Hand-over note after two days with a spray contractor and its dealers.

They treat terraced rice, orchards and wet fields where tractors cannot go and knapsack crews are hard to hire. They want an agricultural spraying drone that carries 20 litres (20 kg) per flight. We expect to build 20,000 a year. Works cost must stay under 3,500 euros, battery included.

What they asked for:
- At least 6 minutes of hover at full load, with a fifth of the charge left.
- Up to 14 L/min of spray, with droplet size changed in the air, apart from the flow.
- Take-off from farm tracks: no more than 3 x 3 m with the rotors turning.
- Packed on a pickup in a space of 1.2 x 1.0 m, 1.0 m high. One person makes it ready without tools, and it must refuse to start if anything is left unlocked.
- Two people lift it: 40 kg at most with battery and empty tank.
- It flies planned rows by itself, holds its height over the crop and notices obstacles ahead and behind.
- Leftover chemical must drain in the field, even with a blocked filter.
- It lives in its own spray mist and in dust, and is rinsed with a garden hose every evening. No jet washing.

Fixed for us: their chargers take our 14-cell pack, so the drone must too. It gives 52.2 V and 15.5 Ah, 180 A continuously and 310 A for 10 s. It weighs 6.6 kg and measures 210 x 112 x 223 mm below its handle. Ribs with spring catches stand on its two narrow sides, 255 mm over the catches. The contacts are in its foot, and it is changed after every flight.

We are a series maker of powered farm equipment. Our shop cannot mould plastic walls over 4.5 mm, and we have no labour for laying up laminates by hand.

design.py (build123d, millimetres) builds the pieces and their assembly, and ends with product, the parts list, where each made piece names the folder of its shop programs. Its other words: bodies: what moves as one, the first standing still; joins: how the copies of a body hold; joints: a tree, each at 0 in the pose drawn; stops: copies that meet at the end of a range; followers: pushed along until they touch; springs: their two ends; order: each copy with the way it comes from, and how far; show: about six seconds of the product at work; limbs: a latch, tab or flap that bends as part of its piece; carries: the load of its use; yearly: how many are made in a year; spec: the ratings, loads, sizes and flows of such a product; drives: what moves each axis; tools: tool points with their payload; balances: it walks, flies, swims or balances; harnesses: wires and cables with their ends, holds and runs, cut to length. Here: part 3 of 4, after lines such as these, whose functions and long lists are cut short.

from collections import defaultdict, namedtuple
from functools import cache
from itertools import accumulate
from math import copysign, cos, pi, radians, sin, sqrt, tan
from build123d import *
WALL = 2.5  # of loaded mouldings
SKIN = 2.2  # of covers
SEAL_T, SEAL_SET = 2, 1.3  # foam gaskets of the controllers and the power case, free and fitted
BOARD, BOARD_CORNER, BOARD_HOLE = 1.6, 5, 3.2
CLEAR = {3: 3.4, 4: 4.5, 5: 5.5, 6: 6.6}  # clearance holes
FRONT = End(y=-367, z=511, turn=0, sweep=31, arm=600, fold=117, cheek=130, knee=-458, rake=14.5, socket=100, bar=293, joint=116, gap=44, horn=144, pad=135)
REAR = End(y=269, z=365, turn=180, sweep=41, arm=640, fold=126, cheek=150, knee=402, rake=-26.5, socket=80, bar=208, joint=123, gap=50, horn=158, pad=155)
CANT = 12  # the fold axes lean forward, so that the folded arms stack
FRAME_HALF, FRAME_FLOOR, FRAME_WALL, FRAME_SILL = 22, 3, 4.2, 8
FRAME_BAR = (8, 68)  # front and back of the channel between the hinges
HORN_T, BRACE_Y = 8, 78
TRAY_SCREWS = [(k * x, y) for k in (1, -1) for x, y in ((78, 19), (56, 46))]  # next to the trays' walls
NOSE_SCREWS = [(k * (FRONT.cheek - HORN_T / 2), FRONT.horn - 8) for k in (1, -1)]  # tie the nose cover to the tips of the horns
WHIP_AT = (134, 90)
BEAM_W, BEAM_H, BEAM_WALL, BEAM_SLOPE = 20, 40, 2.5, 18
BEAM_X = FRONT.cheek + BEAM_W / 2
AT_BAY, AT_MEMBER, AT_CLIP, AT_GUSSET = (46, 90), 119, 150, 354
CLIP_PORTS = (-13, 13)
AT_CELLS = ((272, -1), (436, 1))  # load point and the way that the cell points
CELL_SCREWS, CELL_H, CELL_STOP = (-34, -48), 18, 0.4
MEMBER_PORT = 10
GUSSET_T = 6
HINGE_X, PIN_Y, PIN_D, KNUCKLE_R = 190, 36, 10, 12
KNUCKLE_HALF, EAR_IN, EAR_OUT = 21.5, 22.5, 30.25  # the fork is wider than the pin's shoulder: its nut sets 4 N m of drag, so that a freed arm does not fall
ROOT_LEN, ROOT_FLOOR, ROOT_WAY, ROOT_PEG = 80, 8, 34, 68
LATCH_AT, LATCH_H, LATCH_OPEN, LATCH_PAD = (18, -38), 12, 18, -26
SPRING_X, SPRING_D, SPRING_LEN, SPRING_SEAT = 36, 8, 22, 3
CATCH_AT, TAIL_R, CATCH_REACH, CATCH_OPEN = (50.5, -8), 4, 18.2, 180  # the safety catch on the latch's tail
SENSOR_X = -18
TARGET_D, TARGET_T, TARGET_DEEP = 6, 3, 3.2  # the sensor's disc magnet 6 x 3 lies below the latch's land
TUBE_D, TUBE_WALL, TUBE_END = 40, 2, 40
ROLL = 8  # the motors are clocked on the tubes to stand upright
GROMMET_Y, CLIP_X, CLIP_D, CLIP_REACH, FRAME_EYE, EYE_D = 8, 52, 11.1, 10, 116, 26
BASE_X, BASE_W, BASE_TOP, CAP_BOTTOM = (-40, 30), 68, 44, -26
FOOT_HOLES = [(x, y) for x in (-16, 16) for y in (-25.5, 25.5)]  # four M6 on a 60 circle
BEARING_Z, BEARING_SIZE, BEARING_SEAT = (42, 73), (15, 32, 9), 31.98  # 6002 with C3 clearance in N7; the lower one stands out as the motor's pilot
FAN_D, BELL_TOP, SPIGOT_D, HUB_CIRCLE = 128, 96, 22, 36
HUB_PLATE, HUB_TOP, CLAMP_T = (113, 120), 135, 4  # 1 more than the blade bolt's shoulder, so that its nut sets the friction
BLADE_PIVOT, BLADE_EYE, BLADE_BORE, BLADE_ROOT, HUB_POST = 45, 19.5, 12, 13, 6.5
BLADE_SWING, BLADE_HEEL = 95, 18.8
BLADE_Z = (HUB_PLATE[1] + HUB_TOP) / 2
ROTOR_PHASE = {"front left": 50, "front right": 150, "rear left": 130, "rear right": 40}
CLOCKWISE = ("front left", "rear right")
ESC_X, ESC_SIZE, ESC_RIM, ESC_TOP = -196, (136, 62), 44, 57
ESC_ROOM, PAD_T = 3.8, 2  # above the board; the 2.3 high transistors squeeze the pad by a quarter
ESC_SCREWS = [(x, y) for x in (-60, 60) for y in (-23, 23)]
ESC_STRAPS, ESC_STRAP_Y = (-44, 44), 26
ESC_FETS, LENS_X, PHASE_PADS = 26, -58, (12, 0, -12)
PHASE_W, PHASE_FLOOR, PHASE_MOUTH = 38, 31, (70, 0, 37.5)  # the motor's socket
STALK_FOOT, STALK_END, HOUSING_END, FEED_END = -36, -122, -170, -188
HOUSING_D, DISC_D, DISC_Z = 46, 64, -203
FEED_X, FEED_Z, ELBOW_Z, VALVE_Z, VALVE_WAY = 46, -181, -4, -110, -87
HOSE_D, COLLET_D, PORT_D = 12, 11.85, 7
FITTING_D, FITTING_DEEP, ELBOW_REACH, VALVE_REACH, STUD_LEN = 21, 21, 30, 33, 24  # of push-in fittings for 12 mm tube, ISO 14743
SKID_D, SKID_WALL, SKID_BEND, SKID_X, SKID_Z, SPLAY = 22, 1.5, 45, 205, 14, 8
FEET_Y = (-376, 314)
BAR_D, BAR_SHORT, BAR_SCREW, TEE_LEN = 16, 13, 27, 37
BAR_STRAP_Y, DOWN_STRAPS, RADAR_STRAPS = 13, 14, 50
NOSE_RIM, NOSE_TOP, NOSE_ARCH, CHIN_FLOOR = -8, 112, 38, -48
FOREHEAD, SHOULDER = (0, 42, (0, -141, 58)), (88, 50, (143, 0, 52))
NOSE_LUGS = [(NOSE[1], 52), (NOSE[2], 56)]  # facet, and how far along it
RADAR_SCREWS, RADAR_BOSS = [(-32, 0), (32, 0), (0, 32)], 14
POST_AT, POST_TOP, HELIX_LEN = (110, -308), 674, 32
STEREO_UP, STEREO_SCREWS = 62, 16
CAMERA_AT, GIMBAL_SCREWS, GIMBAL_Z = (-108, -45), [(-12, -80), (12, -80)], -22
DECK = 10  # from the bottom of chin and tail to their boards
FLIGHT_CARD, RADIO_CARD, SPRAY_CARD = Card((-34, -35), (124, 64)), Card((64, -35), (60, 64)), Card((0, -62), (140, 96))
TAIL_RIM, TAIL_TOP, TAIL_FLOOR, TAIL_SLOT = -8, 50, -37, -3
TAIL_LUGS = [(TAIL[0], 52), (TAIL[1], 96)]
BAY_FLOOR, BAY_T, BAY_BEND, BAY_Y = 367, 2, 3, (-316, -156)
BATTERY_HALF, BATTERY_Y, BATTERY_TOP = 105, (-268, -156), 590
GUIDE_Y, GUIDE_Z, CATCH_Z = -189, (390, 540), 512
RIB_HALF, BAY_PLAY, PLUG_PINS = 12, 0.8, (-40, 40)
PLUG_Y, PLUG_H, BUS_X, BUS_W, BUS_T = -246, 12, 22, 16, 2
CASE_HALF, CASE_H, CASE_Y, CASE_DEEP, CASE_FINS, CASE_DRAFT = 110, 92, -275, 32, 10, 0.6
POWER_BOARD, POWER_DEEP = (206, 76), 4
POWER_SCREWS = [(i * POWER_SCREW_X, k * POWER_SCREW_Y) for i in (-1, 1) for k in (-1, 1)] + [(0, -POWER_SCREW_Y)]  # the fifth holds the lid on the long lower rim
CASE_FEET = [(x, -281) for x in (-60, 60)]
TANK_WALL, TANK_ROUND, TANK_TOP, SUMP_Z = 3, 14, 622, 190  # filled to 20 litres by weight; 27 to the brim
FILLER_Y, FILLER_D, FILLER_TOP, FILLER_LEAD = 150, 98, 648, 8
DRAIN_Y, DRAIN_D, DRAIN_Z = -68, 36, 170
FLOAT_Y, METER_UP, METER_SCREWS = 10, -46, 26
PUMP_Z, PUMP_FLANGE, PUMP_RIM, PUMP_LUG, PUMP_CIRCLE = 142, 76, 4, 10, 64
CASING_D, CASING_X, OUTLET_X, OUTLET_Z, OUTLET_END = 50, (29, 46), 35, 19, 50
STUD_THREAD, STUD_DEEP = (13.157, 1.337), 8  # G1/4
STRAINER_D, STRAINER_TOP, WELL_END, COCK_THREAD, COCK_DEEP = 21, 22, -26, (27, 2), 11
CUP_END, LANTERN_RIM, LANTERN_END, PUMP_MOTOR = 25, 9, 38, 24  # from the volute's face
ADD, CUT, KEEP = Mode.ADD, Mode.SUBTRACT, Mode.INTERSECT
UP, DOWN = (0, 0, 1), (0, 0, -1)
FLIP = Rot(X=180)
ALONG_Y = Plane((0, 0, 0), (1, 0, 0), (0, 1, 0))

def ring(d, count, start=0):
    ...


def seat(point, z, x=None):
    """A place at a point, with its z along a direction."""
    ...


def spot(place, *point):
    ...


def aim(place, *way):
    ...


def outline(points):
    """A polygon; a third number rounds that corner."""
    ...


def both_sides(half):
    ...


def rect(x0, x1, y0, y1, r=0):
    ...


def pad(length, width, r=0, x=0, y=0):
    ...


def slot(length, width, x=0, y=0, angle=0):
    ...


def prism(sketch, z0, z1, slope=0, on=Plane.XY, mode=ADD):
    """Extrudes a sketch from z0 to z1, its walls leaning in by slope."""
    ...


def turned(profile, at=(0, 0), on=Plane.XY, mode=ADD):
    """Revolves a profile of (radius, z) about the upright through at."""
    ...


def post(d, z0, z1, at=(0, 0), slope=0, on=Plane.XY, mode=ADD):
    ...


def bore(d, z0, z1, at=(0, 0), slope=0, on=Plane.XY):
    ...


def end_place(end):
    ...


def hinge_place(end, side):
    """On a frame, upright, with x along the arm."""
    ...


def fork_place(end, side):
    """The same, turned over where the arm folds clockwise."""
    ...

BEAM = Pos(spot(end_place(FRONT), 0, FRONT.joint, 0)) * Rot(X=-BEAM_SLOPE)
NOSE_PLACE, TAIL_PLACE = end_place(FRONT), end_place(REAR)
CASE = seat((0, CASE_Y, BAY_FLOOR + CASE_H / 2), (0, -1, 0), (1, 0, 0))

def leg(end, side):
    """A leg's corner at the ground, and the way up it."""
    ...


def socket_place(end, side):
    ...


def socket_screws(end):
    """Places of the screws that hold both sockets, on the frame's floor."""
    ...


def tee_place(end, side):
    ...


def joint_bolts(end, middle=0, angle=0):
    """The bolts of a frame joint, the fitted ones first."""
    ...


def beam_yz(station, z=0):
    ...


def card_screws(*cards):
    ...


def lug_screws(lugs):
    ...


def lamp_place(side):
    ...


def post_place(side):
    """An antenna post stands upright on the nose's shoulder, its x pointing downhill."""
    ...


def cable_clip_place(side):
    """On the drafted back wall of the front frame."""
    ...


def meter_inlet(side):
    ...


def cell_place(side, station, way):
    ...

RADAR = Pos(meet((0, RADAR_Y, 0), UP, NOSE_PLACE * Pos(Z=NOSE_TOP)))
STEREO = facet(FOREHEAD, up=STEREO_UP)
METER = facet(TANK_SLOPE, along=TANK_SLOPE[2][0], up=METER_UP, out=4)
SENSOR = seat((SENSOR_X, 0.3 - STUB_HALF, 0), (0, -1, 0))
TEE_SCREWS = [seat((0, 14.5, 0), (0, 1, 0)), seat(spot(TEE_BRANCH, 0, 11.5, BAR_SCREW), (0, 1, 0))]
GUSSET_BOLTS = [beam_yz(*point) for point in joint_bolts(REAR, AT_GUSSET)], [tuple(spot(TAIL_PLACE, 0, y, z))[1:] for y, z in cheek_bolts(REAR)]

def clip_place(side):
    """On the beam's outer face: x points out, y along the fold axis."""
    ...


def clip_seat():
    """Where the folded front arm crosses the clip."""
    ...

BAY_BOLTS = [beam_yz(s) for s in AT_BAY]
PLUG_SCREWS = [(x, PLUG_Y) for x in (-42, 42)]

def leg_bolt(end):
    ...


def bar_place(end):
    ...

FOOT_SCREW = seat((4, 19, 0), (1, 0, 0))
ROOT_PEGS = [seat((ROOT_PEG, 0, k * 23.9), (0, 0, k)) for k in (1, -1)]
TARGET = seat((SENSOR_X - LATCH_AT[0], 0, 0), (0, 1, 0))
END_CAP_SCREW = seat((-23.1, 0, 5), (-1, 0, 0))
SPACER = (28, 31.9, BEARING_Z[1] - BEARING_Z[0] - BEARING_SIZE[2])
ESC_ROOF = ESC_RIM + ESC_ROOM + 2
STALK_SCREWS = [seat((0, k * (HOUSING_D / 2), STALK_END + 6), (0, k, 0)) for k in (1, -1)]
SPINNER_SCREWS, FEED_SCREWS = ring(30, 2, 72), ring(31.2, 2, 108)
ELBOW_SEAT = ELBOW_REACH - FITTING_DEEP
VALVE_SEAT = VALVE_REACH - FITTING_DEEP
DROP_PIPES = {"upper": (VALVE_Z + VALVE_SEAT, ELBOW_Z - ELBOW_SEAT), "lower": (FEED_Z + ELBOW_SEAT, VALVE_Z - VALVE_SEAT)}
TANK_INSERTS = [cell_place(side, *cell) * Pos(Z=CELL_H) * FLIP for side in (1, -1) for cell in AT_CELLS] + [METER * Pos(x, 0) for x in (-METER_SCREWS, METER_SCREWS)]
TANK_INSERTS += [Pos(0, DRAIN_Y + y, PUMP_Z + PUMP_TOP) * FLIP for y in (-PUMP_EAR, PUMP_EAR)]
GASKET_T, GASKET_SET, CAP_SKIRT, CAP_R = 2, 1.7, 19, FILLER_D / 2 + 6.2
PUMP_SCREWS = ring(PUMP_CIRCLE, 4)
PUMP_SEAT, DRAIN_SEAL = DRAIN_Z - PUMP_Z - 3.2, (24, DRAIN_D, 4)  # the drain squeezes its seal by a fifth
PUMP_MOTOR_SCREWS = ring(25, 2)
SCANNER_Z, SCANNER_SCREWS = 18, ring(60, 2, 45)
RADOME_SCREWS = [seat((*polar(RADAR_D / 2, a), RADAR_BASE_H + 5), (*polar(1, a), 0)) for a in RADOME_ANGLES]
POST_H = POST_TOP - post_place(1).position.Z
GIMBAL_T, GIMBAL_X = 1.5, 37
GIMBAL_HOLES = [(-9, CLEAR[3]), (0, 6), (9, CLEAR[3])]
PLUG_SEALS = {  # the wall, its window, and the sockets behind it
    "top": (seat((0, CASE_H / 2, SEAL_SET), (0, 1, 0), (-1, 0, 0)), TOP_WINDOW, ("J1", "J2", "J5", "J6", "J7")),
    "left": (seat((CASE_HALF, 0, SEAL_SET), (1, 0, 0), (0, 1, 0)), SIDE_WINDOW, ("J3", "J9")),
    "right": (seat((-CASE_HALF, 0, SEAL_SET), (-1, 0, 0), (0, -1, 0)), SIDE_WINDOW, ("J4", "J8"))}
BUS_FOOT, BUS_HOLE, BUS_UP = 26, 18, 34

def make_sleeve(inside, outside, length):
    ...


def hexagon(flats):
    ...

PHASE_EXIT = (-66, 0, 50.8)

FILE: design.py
def make_elbow():
    """A push-in elbow with its mouths toward -x and -z."""
    with BuildPart() as p:
        Box(19, 19, 19)
        chamfer(p.edges(), 3)
        for on in (Plane.XY, Plane.YZ):
            turned([(0, -6), (8, -6), (FITTING_D / 2, -11), (FITTING_D / 2, -ELBOW_REACH), (0, -ELBOW_REACH)], on=on)
        for on in (Plane.XY, Plane.YZ):
            bore(COLLET_D, -ELBOW_SEAT, -ELBOW_REACH, on=on)
            bore(8, 0, -ELBOW_SEAT, on=on)
        Box(9, 9, 9, mode=CUT)
    return p.part


def make_stud_fitting():
    with BuildPart() as p:
        prism(hexagon(FITTING_D), 0, 8)
        post(FITTING_D - 0.4, 8, STUD_LEN)
        post(STUD_THREAD[0], -STUD_DEEP, 0)
        bore(PORT_D, -STUD_DEEP, STUD_LEN)
        bore(COLLET_D, STUD_LEN - FITTING_DEEP, STUD_LEN)
    return p.part


def make_valve():
    with BuildPart() as p:
        post(FITTING_D, -VALVE_REACH, VALVE_REACH)
        prism(pad(24, 24, 4), -12, 12)
        post(22, 10, 36, on=ALONG_Y)
        prism(pad(6.2, 4.9, x=28), -12, -6, on=Plane.YZ, mode=CUT)  # the coil's socket
        bore(8, -VALVE_SEAT, VALVE_SEAT)
        for k in (1, -1):
            bore(COLLET_D, k * VALVE_SEAT, k * VALVE_REACH)
    return p.part


def make_strainer():
    high = STRAINER_TOP - WELL_END - COCK_DEEP - 0.2
    with BuildPart() as p:
        add(make_sleeve(STRAINER_D - 3, STRAINER_D, high))
        with PolarLocations(STRAINER_D / 2, 6):
            prism(pad(6, 7), 4, high - 4, mode=CUT)  # meshed windows
    return p.part


def make_drain_cock():
    """Shut; a turn of its knurled spout opens it."""
    with BuildPart() as p:
        turned([(0, -2), (8.5, -2), (8.5, COCK_DEEP), (COCK_THREAD[0] / 2, COCK_DEEP), (COCK_THREAD[0] / 2, -1.5), (16.3, -1.5), (16.3, 0), (18, 0), (18, -4), (0, -4)])
        prism(hexagon(27), -4, -9)
        prism(outline(ring(22, 16)), -9, -16)
        bore(10, -5, -16)
    return p.part


METER_SIZE, METER_INLET, METER_OUTLET = (72, 56, 24), 30, 46


def make_flow_meter():
    with BuildPart() as p:
        prism(pad(*METER_SIZE[:2], 6), 0, METER_SIZE[2])
        chamfer(p.edges().group_by(Axis.Z)[-1], 2)
        for k in (1, -1):
            bore(CLEAR[6], 0, 6, (k * METER_SCREWS, 0))
            bore(11, 6, METER_SIZE[2], (k * METER_SCREWS, 0))
            post(FITTING_D, 0, METER_INLET, on=meter_inlet(k))
            post(FITTING_D, k * 32, k * METER_OUTLET, (16, 12), on=Plane.YZ)
            bore(9, -24, 21, (k * 14, -12), on=ALONG_Y)
            bore(PORT_D, 0, METER_INLET, on=meter_inlet(k))
            bore(PORT_D, k * 14, k * METER_OUTLET, (16, 12), on=Plane.YZ)
            bore(COLLET_D, METER_INLET - FITTING_DEEP, METER_INLET, on=meter_inlet(k))
            bore(COLLET_D, k * (METER_OUTLET - FITTING_DEEP), k * METER_OUTLET, (16, 12), on=Plane.YZ)
    return p.part


def make_load_cell():
    """A bending beam: its foot stands on z = 0, and the load bears at the origin, on top. At 130% of its rating the free end lands on the side beam."""
    with BuildPart() as p:
        prism(outline([(-55, 0), (-27, 0), (-27, 2), (-9, 2), (-9, CELL_STOP), (9, CELL_STOP), (9, CELL_H), (-9, CELL_H), (-9, CELL_H - 2), (-55, CELL_H - 2)]), -8, 8, on=Plane.YZ)
        prism(slot(16, 9, -18, 9), -8, 8, on=Plane.YZ, mode=CUT)
        bore(CLEAR[6], 0, CELL_H)
        bore(11, 0, CELL_H - 6)
        for y in CELL_SCREWS:
            bore(5, 0, 13, (0, y))
    return p.part


PLUG_TERMINAL = CASE_Y - POWER_DEEP + BUS_HOLE


def make_battery_plug():
    with BuildPart() as p:
        prism(rect(-50, 50, PLUG_TERMINAL - 8, PLUG_Y + 22, 3), 0, PLUG_H)
        with Locations((0, PLUG_Y + 10)), GridLocations(10, 0, 6, 1):
            prism(pad(2, 16), PLUG_H, PLUG_H + 28)
        for x in PLUG_PINS:
            turned([(0, PLUG_H), (4, PLUG_H), (4, PLUG_H + 31), (1.5, PLUG_H + 38), (0, PLUG_H + 38)], (x, PLUG_Y + 14))
        for x, y in PLUG_SCREWS + [(k * BUS_X, PLUG_TERMINAL) for k in (1, -1)]:
            bore(5, *((0, 10) if y == PLUG_Y else (2.5, PLUG_H)), (x, y))
    return p.part


def make_battery():
    rib, root = FRONT.cheek - BAY_T - WALL - BAY_PLAY, CATCH_Z - 40
    with BuildPart() as p:
        prism(rect(-BATTERY_HALF, BATTERY_HALF, *BATTERY_Y, 10), BAY_FLOOR, BATTERY_TOP)
        chamfer(p.edges().group_by(Axis.Z)[-1], 6)
        chamfer(p.edges().group_by(Axis.Z)[0], 5)
        handle = [(70, BATTERY_TOP - 1), (62, BATTERY_TOP + 36, 10)]
        prism(outline(both_sides(handle)), 200, 220, on=Plane.XZ)
        prism(outline(both_sides([(56, BATTERY_TOP), (51, BATTERY_TOP + 25, 5)])), 200, 220, on=Plane.XZ, mode=CUT)
        post(14, BATTERY_TOP, BATTERY_TOP + 1.5, (0, -180))  # power button
        for k in (1, -1):
            prism(rect(k * 90, k * rib, GUIDE_Y - RIB_HALF, GUIDE_Y + RIB_HALF), BAY_FLOOR + 30, root)
            prism(rect(k * 90, k * rib, GUIDE_Y - RIB_HALF, GUIDE_Y + RIB_HALF), BAY_FLOOR + 30, BAY_FLOOR + 10, 20)
            catch = [(-3, -41), (0, -41), (0, -11), (3, -3), (3, 0), (0, 0), (0, 40), (-3, 40)]  # 9 N at the barb frees it
            prism(outline([(k * (rib + x), CATCH_Z + z) for x, z in catch]), -GUIDE_Y - 8, -GUIDE_Y + 8, on=Plane.XZ)
        for x in PLUG_PINS:
            bore(8.2, BAY_FLOOR, BAY_FLOOR + PLUG_H + 40, (x, PLUG_Y + 14))
        prism(rect(-52, 52, BATTERY_Y[0], PLUG_Y + 24), BAY_FLOOR, BAY_FLOOR + PLUG_H + 8, mode=CUT)
        with Locations((0, PLUG_Y + 10)), GridLocations(10, 0, 6, 1):
            prism(pad(2, 17), BAY_FLOOR, BAY_FLOOR + PLUG_H + 30, mode=CUT)
    return p.part


STEREO_EYE = Pos(0, 6, 13) * Rot(X=FOREHEAD[1] - CANT)  # looks level


def make_stereo_camera():
    with BuildPart() as p:
        prism(slot(150, 22), -8, 12, on=STEREO_EYE)
        for x in (-62, 62):
            turned([(0, -9), (14, -9), (14, 18), (10, 18), (7, 14), (0, 15)], (x, 0), STEREO_EYE)
        split(bisect_by=Plane.XY.offset(0.5))
        prism(pad(46, 18, 4), 0, 10)
        for x in (-STEREO_SCREWS, STEREO_SCREWS):
            bore(3, 0, 8, (x, 0))
    return p.part


def hanger(straps):
    """Two saddles on top of a unit that hangs under a cross bar."""
    for x in (-straps, straps):
        prism(slot(2 * BAR_STRAP_Y + 10, 11, x, angle=90), -48, -1)
        for y in (-BAR_STRAP_Y, BAR_STRAP_Y):
            bore(3, -11, 0, (x, y))
    bore(BAR_D, -100, 100, on=Plane.YZ)


def make_down_camera():
    with BuildPart() as p:
        prism(pad(64, 34, 7, y=-37), -20, 20, on=Plane.XZ)
        prism(pad(52, 22, 4, y=-37), 18, 20, on=Plane.XZ, mode=CUT)
        for x in (-18, 18):
            post(13, -53, -56, (x, 0))
        hanger(DOWN_STRAPS)
    return p.part


def make_rear_radar():
    with BuildPart() as p:
        turned([(0, -62), (38, -62, 8), (39, 34), (41, 34), (41, 66, 8), (0, 66)], (16, -56), Plane.YZ)
        hanger(RADAR_STRAPS)
    return p.part


def make_scanner_drive():
    with BuildPart() as p:
        prism(slot(68, 12, angle=45), 0, 2)
        post(48, 0, 22)
        bore(8.06, 4, 22)
        for point in SCANNER_SCREWS:
            bore(3.2, 0, 2, point)
    return p.part


def make_scanner_array():
    with BuildPart() as p:
        post(8, 4, 38)
        prism(pad(68, 14, 3), 38, 128)
    return p.part


def make_pilot_camera():
    with BuildPart() as p:
        turned([(0, -20), (18, -20, 5), (18, 20, 5), (0, 20)], on=Plane.YZ)
        turned([(0, 0), (10, 0), (10, 18.5), (7.5, 18.5), (7, 18.1), (0, 19)], on=Plane.XZ)
        bore(4, 10, 20, on=Plane.YZ)
    return p.part


def make_tilt_motor():
    with BuildPart() as p:
        post(26, 0, 15)
        bore(4.06, 6, 15)
        for x in (-9, 9):
            bore(3, 0, 6, (x, 0))
    return p.part


# ---------------------------------------------------------------- how it goes together

PLACES, BODIES = defaultdict(list), defaultdict(list, frame=[])
JOINS, JOINTS, STOPS, DRIVES, SPRINGS, LIMBS, FOLLOWERS = [], [], [], [], [], [], []
SIDES = {1: "left", -1: "right"}
OUT, IN, AFT, FORE = (1, 0, 0), (-1, 0, 0), (0, 1, 0), (0, -1, 0)


class Bench:
    """Notes each copy's place, body and step as it is put on. Places and ways count in the bench's frame."""

    def __init__(self, frame, body, steps, name=None):
        self.frame, self.body, self.steps, self.name = frame, body, steps, name

    def at(self, place=Location(), body=None):
        return Bench(self.frame * place, body or self.body, self.steps, self.name)

    def aside(self, name):
        return Bench(self.frame, self.body, [], name)

    def step(self, copies, way, travel):
        self.steps.append({"put": copies, "from": list(aim(self.frame, *way)), "travel": travel} if self.steps else {"put": copies})

    def note(self, piece, place):
        PLACES[piece].append(self.frame * place)
        BODIES[self.body].append(f"{piece}-{len(PLACES[piece])}")
        return BODIES[self.body][-1]

    def put(self, piece, place=Location(), way=UP, travel=80, **joins):
        copy = self.note(piece, place)
        self.step([copy], way, travel)
        JOINS.extend([copy, other, how] for how, other in joins.items())
        return copy

    def also(self, piece, place=Location()):
        """The other part of the bought unit that was just put."""
        self.steps[-1]["put"].append(self.note(piece, place))
        return self.steps[-1]["put"][-1]

    def fasten(self, piece, places, travel=30):
        """Fasteners come in along their own axes; those that are parallel share a step."""
        rounds, copies = defaultdict(list), [self.note(piece, place) for place in places]
        for copy, place in zip(copies, places):
            rounds[tuple(round(v, 6) for v in aim(place, *UP))].append(copy)
        for way, some in rounds.items():
            self.step(some, way, travel)
        return copies

    def bolt(self, screw, nut, places, grip, clear=15):
        self.fasten(screw, places, grip + clear)
        self.fasten(nut, [place * Pos(Z=-grip) * FLIP for place in places], 14)

    def mount(self, group, way, travel):
        self.steps.append({"group": group.name, "steps": group.steps})
        self.step(["@" + group.name], way, travel)

    def steer(self, group, *moves):
        """Mounts a group by straight moves, which count from its place outward."""
        self.steps.extend([{"group": group.name, "steps": group.steps}, {"put": ["@" + group.name], "path": [list(aim(self.frame, *move)) for move in moves]}])

    def hinge(self, name, place=Location(), **words):
        """A hinge about the z of a place; gives the bench of the body that it moves."""
        axis = self.frame * place
        JOINTS.append({"name": name, "type": "hinge", "on": self.body, "moves": name, "at": list(axis.position), "axis": list(aim(axis, *UP)), **words})
        return self.at(body=name)


def drive(joint, fixed, moving, rated, peak, rpm):
    DRIVES.append({"joint": joint, "by": [fixed, moving], "rated": rated, "peak": peak, "speed": 6 * rpm})


def across(side, x, points):
    """Screw places on a face at x, heads outward."""
    return [seat((side * x, y, z), (side, 0, 0)) for y, z in points]


def bolt_joint(bench, places, grip):
    """The fitted bolts locate the joint and can carry the lift moment without friction; their shoulders end short of the nuts."""
    shoulder, screw = (25, 40) if grip > BEAM_W else (12, 25)
    bench.bolt(f"Fitted bolt 8x{shoulder}", "Locknut M6", places[:2], grip)
    bench.bolt(f"Screw M6x{screw}", "Locknut M6", places[2:], grip)


def fit_frame(bench):
    frames = {FRONT: bench.put("Front frame", NOSE_PLACE)}
    for side in SIDES:
        bench.put("Side beam", BEAM * Pos(side * BEAM_X, 0), (side, 0, 0), 20)
        bolt_joint(bench, across(side, REAR.cheek, [beam_yz(*point) for point in joint_bolts(FRONT)]), BEAM_W + HORN_T)
    bench.put("Middle member", BEAM * Pos(0, AT_MEMBER))
    for side in SIDES:
        bench.fasten("Screw M5x30", across(side, REAR.cheek, [beam_yz(AT_MEMBER, z) for z in (-MEMBER_PORT, MEMBER_PORT)]), 35)
        bench.put("Gusset", Pos(side * (REAR.cheek + GUSSET_T / 2) - GUSSET_T / 2, 0) * Location(Plane.YZ), (side, 0, 0))
        bolt_joint(bench, across(side, REAR.cheek + GUSSET_T, GUSSET_BOLTS[0]), BEAM_W + GUSSET_T)
    frames[REAR] = bench.at(TAIL_PLACE).put("Rear frame", way=DOWN)
    for side in SIDES:
        bolt_joint(bench, across(side, REAR.cheek + GUSSET_T, GUSSET_BOLTS[1]), GUSSET_T + HORN_T)
        bench.put("Arm clip", clip_place(side), (side, 0, 0))
        bench.fasten("Tapping screw 4.2x32", [clip_place(side) * seat((-BEAM_W, y, 0), IN) for y in CLIP_PORTS], 40)
    for end, frame in frames.items():
        for side in SIDES:
            seat_ = bench.at(end_place(end) * fork_place(end, own_side(end, side)))
            for turn in (Location(), FLIP):
                seat_.put("Hinge bush", Pos(0, PIN_Y) * turn * Pos(Z=KNUCKLE_HALF), aim(turn, *UP), 20, press=frame)
            seat_.fasten("Latch sensor", [SENSOR])
    for side in SIDES:
        wall = bench.at(NOSE_PLACE * cable_clip_place(side))
        wall.put("Cable clip", travel=20)
        wall.fasten("Screw M3x6", [Pos(Z=2)])
        bench.at(TAIL_PLACE * Pos(side * (FRAME_EYE - CLIP_X), 0) * cable_clip_place(side)).put("Frame grommet", travel=15, press=frames[REAR])
    bench.at(TAIL_PLACE).fasten("Whip antenna", [Pos(-side * WHIP_AT[0], WHIP_AT[1], -FRAME_HALF) * FLIP for side in SIDES], 15)


def own_side(end, side):
    """The aircraft's side as the frame of that end counts it."""
    return -side if end.turn else side

def fit_gear(bench):
    gear = bench.aside("landing gear")
    for side, word in SIDES.items():
        half = gear if side == 1 else gear.aside("right skid")
        tube = half.put(f"{word.title()} skid")
        feet = [seat((side * SKID_X, y, SKID_Z), (0, -side, 0), (side, 0, 0)) for y in FEET_Y]
        for place in feet:
            half.steps.append({"put": [half.note("Foot", place)], "along": tube})
            JOINS.append([half.steps[-1]["put"][0], tube, "clamp"])
        half.bolt("Screw M3x16", "Locknut M3", [place * FOOT_SCREW for place in feet], 9.5)
        for end, name in ((FRONT, "Front"), (REAR, "Rear")):
            half.put("Bar tee", tee_place(end, side), leg(end, side)[1], 240)
            half.put(f"{name} socket", socket_place(end, side), leg(end, side)[1], 110, glue=tube)
            half.bolt("Screw M5x35", "Locknut M5", [socket_place(end, side) * leg_bolt(end)], 2 * leg_bolt(end).position.Y)
            if side == 1:
                half.put(f"{name} bar", bar_place(end), IN, 40)
    gear.mount(half, IN, 40)
    gear.fasten("Tapping screw 4.2x9.5", [tee_place(end, side) * screw for end in (FRONT, REAR) for side in SIDES for screw in TEE_SCREWS])
    for end, unit, x in ((FRONT, "Ground camera", DOWN_STRAPS), (REAR, "Rear radar", RADAR_STRAPS)):
        bar, tube = gear.at(bar_place(end)), "Front bar-1" if end == FRONT else "Rear bar-1"
        bar.put(unit, way=DOWN, travel=30, clamp=tube)
        for k in (-1, 1):
            bar.put("Bar strap", Pos(k * x, 0) * FLIP, UP, 30, clamp=tube)
        bar.fasten("Screw M3x10", [Pos(k * x, y, 4) for k in (-1, 1) for y in (-BAR_STRAP_Y, BAR_STRAP_Y)])
    bench.at(NOSE_PLACE).mount(gear, DOWN, 60)
    for end in (FRONT, REAR):
        bench.at(end_place(end)).fasten("Screw M5x10", socket_screws(end))


def fit_power(bench):
    bench.put("Battery tray", way=DOWN, travel=60)
    for side, word in SIDES.items():
        inner = FRONT.cheek - BAY_T
        bench.put(f"{word.title()} guide", seat((side * inner, GUIDE_Y, 0), (-side, 0, 0), (0, -side, 0)), (-side, 0, 0), 30)
        bench.bolt("Screw M5x35", "Locknut M5", across(-side, WALL - inner, BAY_BOLTS), WALL + BAY_T + BEAM_W, 60)
    bench.put("Battery plug", Pos(Z=BAY_FLOOR))
    bench.fasten("Screw M5x10", [Pos(*point, BAY_FLOOR - BAY_T) * FLIP for point in PLUG_SCREWS])
    case = bench.aside("power case")
    board = case.at(CASE).put("Power board", Pos(Z=POWER_DEEP))
    for side in SIDES:
        case.put("Bus bar", Pos(side * BUS_X, CASE_Y - POWER_DEEP, BAY_FLOOR + PLUG_H), AFT, 20, solder=board)
    shell = case.at(CASE).put("Power case")
    case.at(CASE).put("Power gasket", way=DOWN)
    case.at(CASE).put("Power lid", way=DOWN)
    case.at(CASE).fasten("Screw M3x16", [Pos(*point, -WALL) * FLIP for point in POWER_SCREWS])
    for word, (wall, _, _) in PLUG_SEALS.items():
        case.at(CASE * wall * Rot(X=-CASE_DRAFT)).put(f"{word.title()} plug seal", travel=20, glue=shell)
    bench.mount(case, FORE, 40)
    bench.fasten("Screw M5x8", [Pos(*point, BAY_FLOOR - BAY_T) * FLIP for point in CASE_FEET])
    bench.fasten("Screw M5x10", [Pos(side * BUS_X, PLUG_TERMINAL, BAY_FLOOR + PLUG_H + BUS_T) for side in SIDES])


def fit_motor(tip, corner):
    """Builds the motor and sets it on its base; gives the rotor's bench."""
    motor = tip.aside(f"{corner} motor")
    rotor = motor.hinge(f"{corner} rotor")
    carrier = motor.put("Stator carrier")
    for z in reversed(BEARING_Z):
        motor.put("Bearing outer ring", Pos(Z=z), DOWN, 50, press=carrier)
        JOINS.append([rotor.also("Bearing inner ring", Pos(Z=z)), f"Motor shaft-{len(PLACES['Stator carrier'])}", "press"])
        if z == BEARING_Z[1]:
            motor.put("Bearing spacer", Pos(Z=z - SPACER[2]), DOWN, 50)
            rotor.put("Inner spacer", Pos(Z=z - SPACER[2]), DOWN, 50)
    stator = motor.put("Stator", glue=carrier)
    top = rotor.at(Rot(Z=ROTOR_PHASE[corner])).aside(f"{corner} bell")
    bell = top.put("Motor bell")
    top.put("Motor shaft", press=bell)
    drive(rotor.body, stator, top.put("Magnet ring", way=DOWN, glue=bell), 10, 17, 2200)  # 7.2 N m at 1570 rpm in loaded hover, 14.3 at top speed
    motor.mount(top, UP, 70)
    rotor.put("Shaft washer", Pos(Z=BEARING_Z[0] - 1.6), DOWN, 20)
    rotor.fasten("Screw M6x12", [Pos(Z=BEARING_Z[0] - 1.6) * FLIP])
    tip.mount(motor, UP, 40)
    return tip.at(body=rotor.body)


def fit_propeller(rotor, corner, hand):
    hub = rotor.at(Rot(Z=ROTOR_PHASE[corner]))
    propeller = hub.aside(f"{corner} propeller")
    neck = propeller.put("Propeller hub")
    pivots = {"a": Pos(BLADE_PIVOT, 0), "b": Rot(Z=180) * Pos(BLADE_PIVOT, 0)}
    for letter, pivot in pivots.items():
        swing = propeller.at(pivot * Pos(Z=BLADE_Z)).hinge(f"{corner} blade {letter}", range=[-BLADE_SWING, BLADE_SWING]).aside(f"{corner} blade {letter}")
        core = swing.put(f"Blade core {hand}")
        copy = swing.put(f"Blade {hand}", overmould=core)
        bushes = [swing.put("Blade bush", turn * Pos(Z=-BLADE_ROOT / 2), aim(turn, *DOWN), 15, press=core) for turn in (Location(), FLIP)]
        JOINTS[-1]["holds_by"] = [bushes[0], neck]
        STOPS.extend({"joint": swing.body, "at": k * BLADE_SWING, "between": [copy, neck]} for k in (-1, 1))
        propeller.mount(swing, UP, 40)
    propeller.put("Blade clamp", Pos(Z=HUB_TOP))
    propeller.bolt("Blade bolt", "Locknut M8", [pivot * Pos(Z=HUB_TOP + CLAMP_T) for pivot in pivots.values()], HUB_TOP + CLAMP_T - HUB_PLATE[0])
    hub.mount(propeller, UP, 40)
    hub.fasten("Screw M5x50", [Pos(*point, HUB_TOP + CLAMP_T) for point in ring(HUB_CIRCLE, 4)], 60)


def fit_controller(esc, tube):
    esc.put("Controller tray", clamp=tube)
    for x in ESC_STRAPS:
        esc.put("Arm strap", Pos(x, 0), DOWN, 40, clamp=tube)
    esc.fasten("Tapping screw 3.5x16", [Pos(x, y, -4) * FLIP for x in ESC_STRAPS for y in (-ESC_STRAP_Y, ESC_STRAP_Y)])
    card = esc.aside(f"{esc.body} controller board")
    card.put("Motor socket", way=DOWN, travel=20, solder=card.put("Controller board", Pos(Z=ESC_RIM - BOARD)))
    esc.mount(card, UP, 40)
    lid = esc.aside(f"{esc.body} controller cover")
    cover = lid.put("Controller cover")
    lid.put("Thermal pad", Pos(ESC_FETS, 0, ESC_RIM + ESC_ROOM - PAD_T), DOWN, 20, glue=cover)
    lid.put("Lamp lens", Pos(LENS_X, 0, ESC_ROOF), UP, 20, glue=cover)
    lid.put("Controller gasket", Pos(Z=ESC_RIM - SEAL_T), DOWN, 20, glue=cover)
    esc.mount(lid, UP, 30)
    esc.fasten("Tapping screw 2.9x16", [Pos(*point, ESC_ROOF) for point in ESC_SCREWS])


def fit_atomizer(tip, word):
    head = tip.aside(f"{word} atomizer head")
    spinner = head.hinge(f"{word} atomizer", Pos(Z=DISC_Z))
    housing = head.put("Atomizer housing")
    motor = head.put("Atomizer motor", Pos(Z=HOUSING_END + WALL), UP, 100)
    drive(spinner.body, motor, spinner.also("Atomizer shaft", Pos(Z=HOUSING_END + WALL)), 0.1, 0.2, 12000)  # top speed to 4.7 L/min, 7000 rpm at 8
    head.fasten("Screw M3x8", [Pos(*point, HOUSING_END) * FLIP for point in SPINNER_SCREWS])
    cap = head.aside(f"{word} feed cap")
    feed = cap.put("Feed cap")
    cap.put("Feed seal", Pos(Z=HOUSING_END - 0.575), UP, 10)
    head.mount(cap, DOWN, 60)
    head.fasten("Button screw M3x8", [Pos(*point, FEED_END) * FLIP for point in FEED_SCREWS])
    discs = spinner.aside(f"{word} discs")
    discs.put("Upper disc", Pos(Z=DISC_Z + 5), UP, 20, weld=discs.put("Lower disc", Pos(Z=DISC_Z)))
    head.mount(discs, DOWN, 30)
    spinner.fasten("Screw M3x8", [Pos(Z=DISC_Z) * FLIP])
    tip.mount(head, DOWN, 30)
    tip.fasten("Tapping screw 2.9x9.5", STALK_SCREWS)
    line = tip.at(Pos(FEED_X, 0)).aside(f"{word} spray line")
    last = line.put("Elbow", Pos(Z=FEED_Z) * FLIP, press=feed)  # push-in fittings hold by collets and seal by O-rings
    for piece, z in (("Lower pipe", DROP_PIPES["lower"][0]), ("Solenoid valve", VALVE_Z), ("Upper pipe", DROP_PIPES["upper"][0]), ("Elbow", ELBOW_Z)):
        last = line.put(piece, Pos(Z=z), UP, 30, press=last)
    tip.mount(line, OUT, 40)


def stowed(corner):
    """Joint values that lay a rotor's blades back along its arm."""
    return {f"{corner} rotor": 90 - ROTOR_PHASE[corner], f"{corner} blade a": 90, f"{corner} blade b": -90}


def motor_place(end, side):
    return end_place(end) * hinge_place(end, own_side(end, side)) * Pos(end.arm, 0) * Rot(X=-side * ROLL)


CORNERS = {f"{name} {word}": (end, side) for end, name in ((FRONT, "front"), (REAR, "rear")) for side, word in SIDES.items()}


def fit_arm(bench, corner):
    end, side = CORNERS[corner]
    frame = "Front frame-1" if end == FRONT else "Rear frame-1"
    fork_at = end_place(end) * fork_place(end, own_side(end, side))
    arm = bench.hinge(f"{corner} arm", fork_at * Pos(0, PIN_Y), range=[0, end.fold], after={f"{corner} catch": CATCH_OPEN, f"{corner} latch": LATCH_OPEN, **stowed(corner)}).aside(f"{corner} arm")
    fold, fork, tip = JOINTS[-1], arm.at(fork_at), arm.at(motor_place(end, side))
    root = fork.put("Arm root")
    tube = tip.put(f"{corner.capitalize()} tube", way=OUT, travel=90, glue=root)
    fork.fasten("Button screw M5x6", ROOT_PEGS)
    tip.put("Arm pad", Pos(end.pad - end.arm, 0), travel=30, glue=tube)
    fork.put("Root grommet", Location(Plane.YZ), IN, 20, press=root)
    bench.at(fork_at).mount(arm, OUT, 40)
    arm.steps = fork.steps = tip.steps = bench.steps
    fork.bolt("Hinge pin", "Locknut M8", [Pos(0, PIN_Y) * Rot(X=90 - 90 * own_side(end, side)) * Pos(Z=EAR_OUT)], 2 * EAR_OUT)
    coil = seat((SPRING_X, LATCH_PAD + SPRING_SEAT, 0), FORE)
    spring = fork.put("Latch spring", coil, FORE, 30)
    lever = fork.at(Pos(*LATCH_AT)).hinge(f"{corner} latch", range=[0, LATCH_OPEN], after={f"{corner} catch": CATCH_OPEN}).aside(f"{corner} latch")
    latch = lever.put("Latch")
    lever.put("Latch magnet", TARGET * Pos(Z=-TARGET_DEEP), AFT, 10, glue=latch)
    prop = lever.hinge(f"{corner} catch", Pos(*CATCH_AT) * FLIP, range=[0, CATCH_OPEN])
    catch = prop.put("Safety catch", Pos(*CATCH_AT), AFT, 20)
    JOINTS[-1]["holds_by"] = [lever.put("Catch pin", Pos(*CATCH_AT, -8), UP, 20, press=latch), catch]
    STOPS.extend({"joint": prop.body, "at": angle, "between": [catch, latch]} for angle in (0, CATCH_OPEN))
    fork.steer(lever, (0, -20, 0), (70, 0, 0))
    fork.put("Latch pin", Pos(*LATCH_AT, -12), UP, 30, press=root)
    SPRINGS.append({"copy": spring, "from": [arm.body, list(spot(fork_at * coil, 0, 0, 0))], "to": [lever.body, list(spot(fork_at * coil, 0, 0, SPRING_LEN))]})
    fold["holds_by"] = [latch, frame]
    STOPS.extend([{"joint": arm.body, "at": 0, "between": [root, frame]}, {"joint": arm.body, "at": end.fold, "between": [root, frame]},
                  {"joint": lever.body, "at": 0, "between": [latch, frame]}, {"joint": lever.body, "at": LATCH_OPEN, "between": [latch, root]}])
    if end == FRONT:  # the rear arms have no clip: their leaning pins and the hinges' drag keep them folded
        clip, (x, y) = f"Arm clip-{len(PLACES['Arm root'])}", clip_seat()
        jaw = clip_place(side) * Pos(x - TUBE_D / 2 - 3, y)
        LIMBS.append({"name": f"{corner} jaw", "of": clip, "box": [[x - 30, y, -9], [x + 30, y + 30, 9]], "at": list(jaw.position), "axis": list(aim(jaw, *UP)), "range": [0, 10]})
        FOLLOWERS.append({"joint": f"{corner} jaw", "between": [clip, tube], "toward": -1})
    keyed = tip.put("Base cap", way=DOWN, travel=40, glue=tube)
    tip.put("Motor base", travel=40, glue=tube)
    rotor = fit_motor(tip, corner)
    if end == REAR:
        tip.put("Key grommet", Pos(Z=CAP_BOTTOM), DOWN, 15, press=keyed)
        stalk = tip.put("Atomizer stalk", way=DOWN, travel=30)
        for point in FOOT_HOLES:
            tip.put("Limiter", Pos(*point, STALK_FOOT), DOWN, 15, press=stalk)
    tip.fasten(*(("Screw M6x80", [Pos(*point, CAP_BOTTOM) * FLIP for point in FOOT_HOLES]) if end == FRONT else ("Screw M6x90", [Pos(*point, STALK_FOOT) * FLIP for point in FOOT_HOLES])), 95)
    fit_controller(tip.at(Pos(ESC_X, 0)), tube)
    if end == REAR:
        fit_atomizer(tip, SIDES[side])
    cap = Pos(BASE_X[1], 0) * Location(Plane.YZ)
    tip.put("End cap", cap, OUT, 50)
    tip.fasten("Tapping screw 2.9x9.5", [cap * END_CAP_SCREW], 12)  # a cross pin for the cap; it clamps nothing
    fit_propeller(rotor, corner, "CW" if corner in CLOCKWISE else "CCW")


def fit_tray(bench, piece, floor, boards):
    dish = bench.aside(piece.lower())
    copy = dish.put(piece)
    for name, card in boards.items():
        dish.put(name, Pos(*card.at, floor + DECK))
    dish.fasten("Tapping screw 2.9x9.5", [Pos(*point, floor + DECK + BOARD) for point in card_screws(*boards.values())])
    return dish, copy


def hang_tray(bench, dish):
    bench.steer(dish, (0, 0, -1), (0, -130, 0))
    bench.fasten("Tapping screw 4.2x13", [Pos(*point, FRAME_FLOOR - FRAME_HALF) for point in TRAY_SCREWS])


def fit_nose(nose):
    chin, dish = fit_tray(nose, "Chin tray", CHIN_FLOOR, {"Flight board": FLIGHT_CARD, "Radio board": RADIO_CARD})
    for side in SIDES:
        chin.put("Lamp", lamp_place(side), aim(lamp_place(side), *UP), 30, glue=dish)
    gimbal = chin.aside("gimbal")
    gimbal.put("Gimbal bracket")
    axle = seat((GIMBAL_X, *CAMERA_AT), IN, AFT)
    tilt = gimbal.hinge("camera tilt", axle * FLIP, range=[-20, 70])
    motor = gimbal.put("Tilt motor", axle, IN, 30)
    shaft = tilt.also("Tilt shaft", axle * Pos(Z=6))
    drive(tilt.body, motor, shaft, 0.02, 0.04, 15)
    gimbal.fasten("Screw M3x6", [axle * Pos(x, 0, -GIMBAL_T) * FLIP for x, _ in GIMBAL_HOLES[::2]])
    tilt.put("Pilot camera", Pos(0, *CAMERA_AT), IN, 30, press=shaft)
    chin.mount(gimbal, UP, 70)
    chin.fasten("Tapping screw 2.9x9.5", [Pos(*point, GIMBAL_Z + GIMBAL_T) for point in GIMBAL_SCREWS])
    hang_tray(nose, chin)
    hood = nose.aside("nose cover")
    cover = hood.put("Nose cover")
    hood.at(STEREO).put("Front camera", travel=30)
    hood.at(STEREO).fasten("Screw M3x8", [Pos(x, 0, -SKIN) * FLIP for x in (-STEREO_SCREWS, STEREO_SCREWS)])
    upright = hood.at(NOSE_PLACE.inverse())
    for side, word in SIDES.items():
        mast = upright.at(post_place(side)).aside(f"{word} antenna")
        shell = mast.put("Antenna post", weld=cover)
        mast.put("Satellite antenna", Pos(Z=POST_H - 2 - HELIX_LEN), DOWN, glue=shell)
        upright.mount(mast, UP, 30)
    radar = upright.at(RADAR)
    radar.put("Radar base")
    radar.fasten("Tapping screw 3.5x16", [Rot(X=CANT) * Pos(*point, WALL) for point in RADAR_SCREWS], 17)
    scan = radar.hinge("radar scan")
    motor = radar.put("Radar drive", Pos(Z=SCANNER_Z))
    drive(scan.body, motor, scan.also("Radar array", Pos(Z=SCANNER_Z)), 0.02, 0.04, 900)
    radar.fasten("Tapping screw 2.9x9.5", [Pos(*point, SCANNER_Z + 2) for point in SCANNER_SCREWS])
    radar.put("Radome", travel=140)
    radar.fasten("Tapping screw 2.2x9.5", RADOME_SCREWS)
    return hood


def fit_tank(bench):
    tank = bench.aside("tank")
    shell = tank.put("Tank")
    for place in TANK_INSERTS:
        tank.put("Tank insert", place, aim(place, *UP), 20, weld=shell)
    for place in (cell_place(side, *cell) for side in SIDES for cell in AT_CELLS):
        tank.at(place).put("Load cell", way=DOWN, travel=20)
        tank.fasten("Screw M6x12", [place * Pos(Z=CELL_H - 6) * FLIP])
    tank.at(METER).put("Flow meter", travel=30)
    tank.at(METER).fasten("Screw M6x12", [Pos(x, 0, 6) for x in (-METER_SCREWS, METER_SCREWS)], 35)
    tank.put("Float switch", Pos(0, FLOAT_Y, SUMP_Z - 1), DOWN, press=shell)
    pumps = tank.at(Pos(0, DRAIN_Y, PUMP_Z)).aside("pumps")
    pumps.put("Pump body")
    pumps.fasten("Stud fitting", [seat((side * OUTLET_X, OUTLET_END, OUTLET_Z), AFT) for side in SIDES])
    pumps.put("Drain seal", Pos(Z=PUMP_SEAT), UP, 30)
    pumps.put("Strainer", Pos(Z=WELL_END + COCK_DEEP), DOWN, 60)
    cock = pumps.at(Pos(Z=WELL_END)).aside("drain cock")
    cock.put("Drain cock")
    cock.put("Cock seal", Pos(Z=-0.75), UP, 20)
    pumps.mount(cock, DOWN, 30)
    for side, word in SIDES.items():
        pump = pumps.at(pump_place(side))
        turning = pump.hinge(f"{word} pump").body
        wet = pump.aside(f"{word} pump cup")
        cup = wet.put("Pump cup")
        wheel = wet.at(body=turning).aside(f"{word} impeller")
        impeller = wheel.put("Impeller")
        wheel.put("Pump bush", Pos(Z=-4.2), UP, 30, press=impeller)  # both its ends stand proud as thrust faces
        inner = wheel.put("Inner magnet", Pos(Z=3), UP, 30, glue=impeller)
        wet.mount(wheel, DOWN, 30)
        wet.put("Pump spindle", way=DOWN, travel=45, glue=cup)
        wet.put("Pump seal", Pos(Z=0.75), DOWN, 30)
        pump.mount(wet, UP, 30)
        dry = pump.aside(f"{word} pump drive")
        dry.put("Pump lantern")
        motor = dry.put("Pump motor", Pos(Z=LANTERN_END), UP, 30)
        shaft = dry.at(body=turning).also("Pump shaft", Pos(Z=CUP_END + 1))
        drive(turning, motor, shaft, 0.13, 0.25, 8500)  # 19 m/s at the vanes: 1.8 bar shut off, 1.5 at work
        dry.fasten("Screw M3x8", [Pos(*point, LANTERN_END - WALL) * FLIP for point in PUMP_MOTOR_SCREWS], 45)
        dry.at(body=turning).put("Outer magnet", way=DOWN, travel=40, press=shaft, magnet=inner)  # the rings turn as one, with the cup's wall between them
        pump.mount(dry, UP, 30)
        pump.fasten("Tapping screw 4.2x19", [Pos(*point, LANTERN_RIM) for point in PUMP_SCREWS], 75)
    tank.mount(pumps, DOWN, 70)
    tank.fasten("Screw M6x12", [place * Pos(Z=4.4) for place in TANK_INSERTS[-2:]], 90)
    cap = tank.at(Pos(0, FILLER_Y, FILLER_TOP + GASKET_SET)).hinge("tank cap", type="screw", pitch=FILLER_LEAD, range=[0, 90], comes_out=True).aside("cap")
    lid = cap.put("Tank cap")
    cap.put("Vent valve", travel=20, press=lid)
    JOINTS[-1]["holds_by"] = [cap.put("Cap gasket", Pos(Z=-GASKET_T), DOWN, 30, press=lid), shell]
    tank.mount(cap, UP, 30)
    tank.steps[-1] = {"put": ["@cap"], "path": [[0, 0, FILLER_LEAD / 4], [0, 0, 30]], "lead": FILLER_LEAD, "at": [0, FILLER_Y, FILLER_TOP]}
    bench.mount(tank, UP, 460)
    bench.fasten("Screw M5x50", [cell_place(side, *cell) * Pos(0, y, -BEAM_H) * FLIP for side in SIDES for cell in AT_CELLS for y in CELL_SCREWS], 52)


def pump_place(side):
    return seat((side * CASING_X[1], 0, 0), (side, 0, 0), (0, -side, 0))


LINE = Bench(Location(), "frame", [])
fit_frame(LINE)
fit_gear(LINE)
fit_power(LINE)
nose_cover = fit_nose(LINE.at(NOSE_PLACE))
hang_tray(LINE.at(TAIL_PLACE), fit_tray(LINE.at(TAIL_PLACE), "Tail tray", TAIL_FLOOR, {"Spray board": SPRAY_CARD})[0])
for name in CORNERS:
    fit_arm(LINE, name)
fit_tank(LINE)
LINE.at(NOSE_PLACE).mount(nose_cover, UP, 140)
LINE.at(NOSE_PLACE).fasten("Tapping screw 2.9x9.5", lug_screws(NOSE_LUGS), 15)
LINE.at(NOSE_PLACE).fasten("Screw M3x10", [Pos(*point, FRAME_HALF + WALL) for point in NOSE_SCREWS], 55)
LINE.steps.append({"put": [LINE.note("Tail cover", TAIL_PLACE)], "from": list(aim(TAIL_PLACE, *FORE)), "travel": 220})
LINE.at(TAIL_PLACE).fasten("Tapping screw 2.9x9.5", lug_screws(TAIL_LUGS), 15)
LINE.put("Battery", travel=260, snap="Left guide-1")
JOINS.append(["Battery-1", "Right guide-1", "snap"])


# ---------------------------------------------------------------- wiring

# The nets on each kind of plug, from pin 1 on.
BUS = ["CANH", "CANL", "ARMED", "SCREEN"]
EYES = ["EYE_CANH", "EYE_CANL"]
NOSE_FEED = ["+12V", "GND", "VOLTS", "CANH", "CANL", "+12V_AUX", "+12V_RADAR", "ARMED", *EYES]
TRUNK = ["BAT", "BAT", "BAT", "CANH", "ARMED", "GND", "GND", "GND", "CANL", "SCREEN"]
LAMP_NETS = ["+12V_LAMPS", "LAMPS"]
RADIO_LINK = ["+12V", "GND", "UP", "DOWN", None]  # five ways, so that no camera or radar lead fits its sockets
VIDEO = ["+5V", "USB_DM", "USB_DP", "GND"]
TILT = ["+5V", "TILT", "GND"]


def eye_nets(name):
    return [f"+12V_{name}", *EYES, "GND"]


def boom_nets(s):
    return [f"DISC_BAT_{s}", f"DISC_{s}", f"+12V_{s}", "CANH", "SCREEN", "GND", "ARMED", f"VALVE_{s}", "CANL", None]


def pump_nets(s):
    return [f"PUMP_BAT_{s}", f"PUMP_{s}", "GND", f"TACHO_{s}"]


def latch_nets(s):
    return ["+5V", f"LOCKED_{s}", "GND"]


def cell_nets(n):
    return ["+5V", f"CELL{n}_P", f"CELL{n}_N", "GND"]


METER_NETS, REAR_RADAR_NETS = ["+12V_METER", "FLOW_L", "FLOW_R", "GND", None], [*eye_nets("RADAR"), None]  # five ways, so that no load cell's lead fits a socket with 12 V
FLOAT_NETS = ["EMPTY", "GND"]
LETTER, NUMBER = {1: "L", -1: "R"}, {1: 1, -1: 2}

# Middles of the sockets on their boards
ESC_SOCKETS = {"J1": (-31.5, 0), "J2": (-6, -18), "J3": (58, 0)}
POWER_SOCKETS = {"J1": (68, 30), "J2": (-68, 30), "J3": (94, -12), "J4": (-94, -12), "J5": (48, 33), "J6": (-48, 33), "J7": (-20, 33), "J8": (-97, 12), "J9": (97, 14)}
FLIGHT_SOCKETS = {"J1": (14, 24), "J2": (40, 25), "J3": (55, -12), "J4": (46, -26), "J5": (-46, -26), "J6": (35, -26), "J7": (55, 13), "J8": (-46, 26), "J9": (55, 1),
                  "J10": (-19, -20), "J11": (-57, -5)}
RADIO_SOCKETS = {"J1": (-24, 1), "J2": (-12, -26), "J3": (12, 26), "J4": (-4, 26)}
SPRAY_SOCKETS = {"J1": (36, -4), "J2": (-58, 12), "J3": (58, 12), "J4": (-20, 24), "J5": (20, 24), "J6": (-6.4, 25), "J7": (7, 25), "J8": (-39.4, 11),
                 "J9": (-33, 25), "J10": (-44, 25), "J11": (33, 25), "J12": (44, 25), "J13": (-60, 31), "J14": (60, 31)}

# Supply rails
#   BAT   52.2 V (60 when full) from the battery, which holds the switch and fuse, by bus bars to the power board:
#         110 A in loaded hover, 176 A at the rotors' rated 10 N m, 300 A for the 10 s that the controllers allow at top speed
#   +12V  for the flight and radio boards alone, 0.8 A through diodes from a main and a spare converter on the power board; all converters are for 100 V and 1 A
#         Others feed front camera and lamps (+12V_AUX), the spray board with valves and meter, and each radar; the spare also feeds the ground camera.
#         A lead that shares a converter has a fuse.
#   +5V and +3V3  2 A each, made on the boards that use them
# Buses: the controllers and the spray board have a screened CAN to themselves, at 500 kbit/s; cameras and radars send their ranges on two others
# Loads, with their driver or input and their harness
#   4 lift motors     a controller board each, 44 A from an XT90 and 57 A a phase as rated; no brake or encoder    "... arm", "... phases"
#   2 atomizers       own drivers, pulsed by the spray board, a 4 A fuse each; 2 valves on its low-side switches    "Rear ... arm"
#   2 pumps           own drivers, pulsed by the spray board, a 4 A fuse each                                       "... pump"
#   flow meter, float, 4 load cells, rear latch sensors, rear radar: spray board                                    under their names
#   tilt motor, lamps, front radar and camera, front latch sensors, satellite antennas: flight board               under their names
#   pilot camera, whip antennas: radio board; ground camera: power board                                           under their names
# Stopping: there is no button. The flight board raises ARMED only with all latches shut, and drops it on the pilot's command;
# each board's processor then stops its bridge, pumps or discs. The valves shut without current.
# Against spray all boards are coated, controllers and power case have gaskets, and nose and tail open only downward and aft. The plugs' own wire seals are left out

# Free lengths between the ends and holds of each harness, in the order of its runs
FREE_LENGTHS = {
    "Front left arm": (354, 140, 115, 55, 80, 245), "Front right arm": (354, 140, 115, 55, 80, 245),
    "Rear left arm": (394, 140, 115, 240, 68, 415, 325, 295, 120, 110), "Rear right arm": (394, 140, 115, 240, 68, 415, 325, 295, 120, 110),
    **{f"{corner.capitalize()} phases": [50] for corner in CORNERS},
    "Nose feed": (70, 165), "Radio link": [50], "Front radar": [210], "Front camera": [190], "Tilt motor": [80], "Pilot camera": [170], "Ground camera": (75, 100, 155),
    "Left lamp": [100], "Left front latch": [220], "Left satellite antenna": [360], "Left whip antenna": [775],
    "Right lamp": [85], "Right front latch": [180], "Right satellite antenna": [300], "Right whip antenna": [880],
    "Trunk": (225, 125, 198, 190), "Flow meter": [230], "Float": (175, 255), "Rear radar": (90, 100, 275),
    **{f"{word.title()} {name}": lengths for word in SIDES.values() for name, lengths in (
        ("rear latch", [190]), ("pump", (125, 125, 275)), ("load cells", (240, 110, 160, 100)), ("pump hose", [212]), ("arm hose", (341, 598)))},
}
HARNESSES, HERE = [], Location()
COLOURS = {"GND": "black", "SCREEN": "black", "CANH": "yellow", "CANL": "green", "ARMED": "white"}


def way(place, *points):
    return [list(spot(place, *p)) for p in points]


def socket(board, ref, **words):
    return {"board": board if "-" in board else f"{board} board-1", "ref": ref, "keyed": "label", **words}


def lead(copy, place, at, out, by="lead", **words):
    return {"on": copy, "by": by, "at": way(place, at)[0], "out": list(aim(place, *out)), **words}


def hold(place, at, along, **words):
    return {"at": way(place, at)[0], "along": list(aim(place, *along)), **words}


def wire(net, start, end, amps, size="AWG26"):
    """Supply wires carry the amps; signal wires are thin, but for the disc's, which must fill its plug's contact."""
    supply = net[0] == "+" or "BAT" in net
    heavy = supply or net in ("GND", "LAMPS") or "VALVE" in net
    colour = "red" if supply else COLOURS.get(net, ("blue", "orange")[int(start[-1]) % 2])
    return [net, start, end, f"{size if heavy or 'DISC' in net else 'AWG28'} {colour}", amps if heavy else 0.02]


def straight(nets, amps, size="AWG26", start="a", end="b"):
    return [wire(net, f"{start}.{pin}", f"{end}.{pin}", amps, size) for pin, net in enumerate(nets, 1) if net]


def jacketed(nets, amps, mm2=0.08, d=3.3, start="a", end="b"):
    """A sheathed cable whose cores go from pin to pin."""
    cores = [[net, str(pin), str(pin), size.split()[1], load]
             for pin, (net, _, _, size, load) in enumerate(straight(nets, amps), 1)]
    return [{"kind": f"{len(cores)}x{mm2} cable", "d": d, "from": start, "to": end, "cores": cores}]


def screened_bus(start, start_nets, end, end_nets):
    """The twisted pair, the arming line and the drain wire. The screen is grounded at the start, and through 100 ohms at the end, so that it carries no motor current."""
    cores = [["GND>SCREEN" if net == "SCREEN" else net, str(start_nets.index(net) + 1), str(end_nets.index(net) + 1), COLOURS[net], 0.02] for net in BUS]
    return [{"kind": "4x0.08 screened twisted cable", "d": 3.6, "from": start, "to": end, "cores": cores}]


def harness(name, after, ends, runs, cover=None, **words):
    lengths, laid = iter(FREE_LENGTHS.get(name, ())), []
    for run in runs:
        via = [x for item in run[:-1] for x in ([item, next(lengths, 0)] if isinstance(item, str) else [item])] + run[-1:]
        laid.append({"via": via, "cover": cover} if cover else via)
    HARNESSES.append({"name": name, "after": after, "ends": ends, "runs": laid, **words})


def link(name, after, a, stations, b, cover=None, **words):
    """One run from a to b, past points and holds."""
    holds = {f"h{k}": item for k, item in enumerate(stations) if isinstance(item, dict)}
    harness(name, after, {"a": a, "b": b}, [["a", *(f"h{k}" if isinstance(item, dict) else item for k, item in enumerate(stations)), "b"]], cover, holds=holds, **words)


def ready(kind, d):
    return [{"kind": kind, "d": d, "from": "a", "to": "b"}]


def beam_tie(side, station, x, z):
    return hold(BEAM, (side * x, station, z), AFT, tie=f"Side beam-{NUMBER[side]}")


def wire_arm(n, corner):
    end, side = CORNERS[corner]
    own, frame, tip = own_side(end, side), end_place(end), motor_place(end, side)
    fork, esc, board = frame * fork_place(end, own), tip * Pos(ESC_X, 0), f"Controller board-{n}"
    ends = {"feed": socket("Power", f"J{n}"), "esc": socket(board, "J1"), "bus": socket(board, "J2")}
    holds = {"root": hold(fork, (ROOT_FLOOR / 2, GROMMET_Y, 0), OUT, by=f"Root grommet-{n}"), "y": hold(esc, (-50, -4, -10), OUT)}
    runs = [["root", "y"], ["y", *way(esc, (8, -3, -10), (29, -1, 14), (18, 0, 34)), "esc"], ["y", *way(esc, (0, -7, 6), (16, -7, 22), (15, -14, 35)), "bus"]]
    wires = straight(["GND", "BAT"], 44, "AWG10 silicone", "feed", "esc")
    if end == FRONT:
        ends["node"], nets = socket("Power", f"J{n + 4}"), BUS
        holds["clip"] = hold(frame * cable_clip_place(side), (CLIP_REACH, 0, CLIP_D / 2 + 1), AFT, by=f"Cable clip-{n}")
        runs += [["feed", "clip"], ["node", "clip"], ["clip", *way(frame, (side * 66, 71, 45), (side * 92, 58, 66), (side * 122, 46, 42)), *way(fork, (-40, 8, 6)), "root"]]
    else:
        k, nets = NUMBER[side], boom_nets(LETTER[side])
        ends.update(node=socket("Spray", f"J{k + 1}"), disc=lead(f"Atomizer motor-{k}", tip, (0, 0, HOUSING_END + WALL + 38), UP, "JST VH 3", row=list(aim(tip, *OUT)), fitted_in_place=True),
                    valve=lead(f"Solenoid valve-{k}", tip, (FEED_X - 11, 28, VALVE_Z), IN, "JST PH 2", row=list(aim(tip, *AFT)), fitted_in_place=True))
        holds.update(t1=beam_tie(side, 185, 138, -25), t2=beam_tie(side, 250, 134, -25), z=hold(tip, (0, 0, -50), DOWN))
        runs += [["feed", *way(HERE, (side * 156, -262, 403), (side * 146, -200, 432), (side * 139, -135, 458)), "t1", "t2",
                  *way(HERE, (side * 126, 30, 385), (side * 122, 90, 325), (side * 120, 150, 335)), *way(frame, (own * FRAME_EYE, FRAME_BAR[1], 2)), *way(fork, (-35, 6, 0)), "root"],
                 ["node", *way(frame, (own * 52, -42, 25), (own * 45, -5, 38), (own * 65, 30, 28), (own * 110, 38, 8)), *way(fork, (-35, 0, 6)), "root"],
                 ["y", *way(esc, (20, -11, -8)), *way(tip, (-60, -11, -4), (-16, -9, -9), (0, 0, -22)), "z"], ["z", "disc"],
                 ["z", *way(tip, (0, 8, VALVE_WAY + 4), (0, 22, VALVE_WAY), (14, 32, VALVE_Z + 8)), "valve"]]
        for target, pins, amps, size in (("disc", (1, 2, 6), 2.9, "AWG22"), ("valve", (3, 8), 0.35, "AWG26")):
            wires += [wire(nets[pin - 1], f"node.{pin}", f"{target}.{i}", amps, size) for i, pin in enumerate(pins, 1)]
    harness(f"{corner.capitalize()} arm", f"Controller tray-{n}", ends, runs, "braid", holds=holds, wires=wires, cables=screened_bus("node", nets, "bus", BUS))
    bullets = lead(f"Motor socket-{n}", esc, PHASE_MOUTH, OUT, "bullet", row=list(aim(esc, *FORE)), pitch=PHASE_PADS[0], amps=100, mm2=10)
    link(f"{corner.capitalize()} phases", f"@{corner} arm controller cover", bullets, [], lead(f"Stator-{n}", tip, PHASE_EXIT, IN),
         wires=[[net, f"a.{pin}", f"b.{pin}", "AWG8 silicone black", 57] for pin, net in enumerate("UVW", 1)])


def latch_lead(n, end, side):
    fork = end_place(end) * fork_place(end, own_side(end, side))
    return lead(f"Latch sensor-{n}", fork * SENSOR, (0, 0, -12), DOWN), way(fork, (SENSOR_X - 12, -10, -3), (-50, -19, -8))
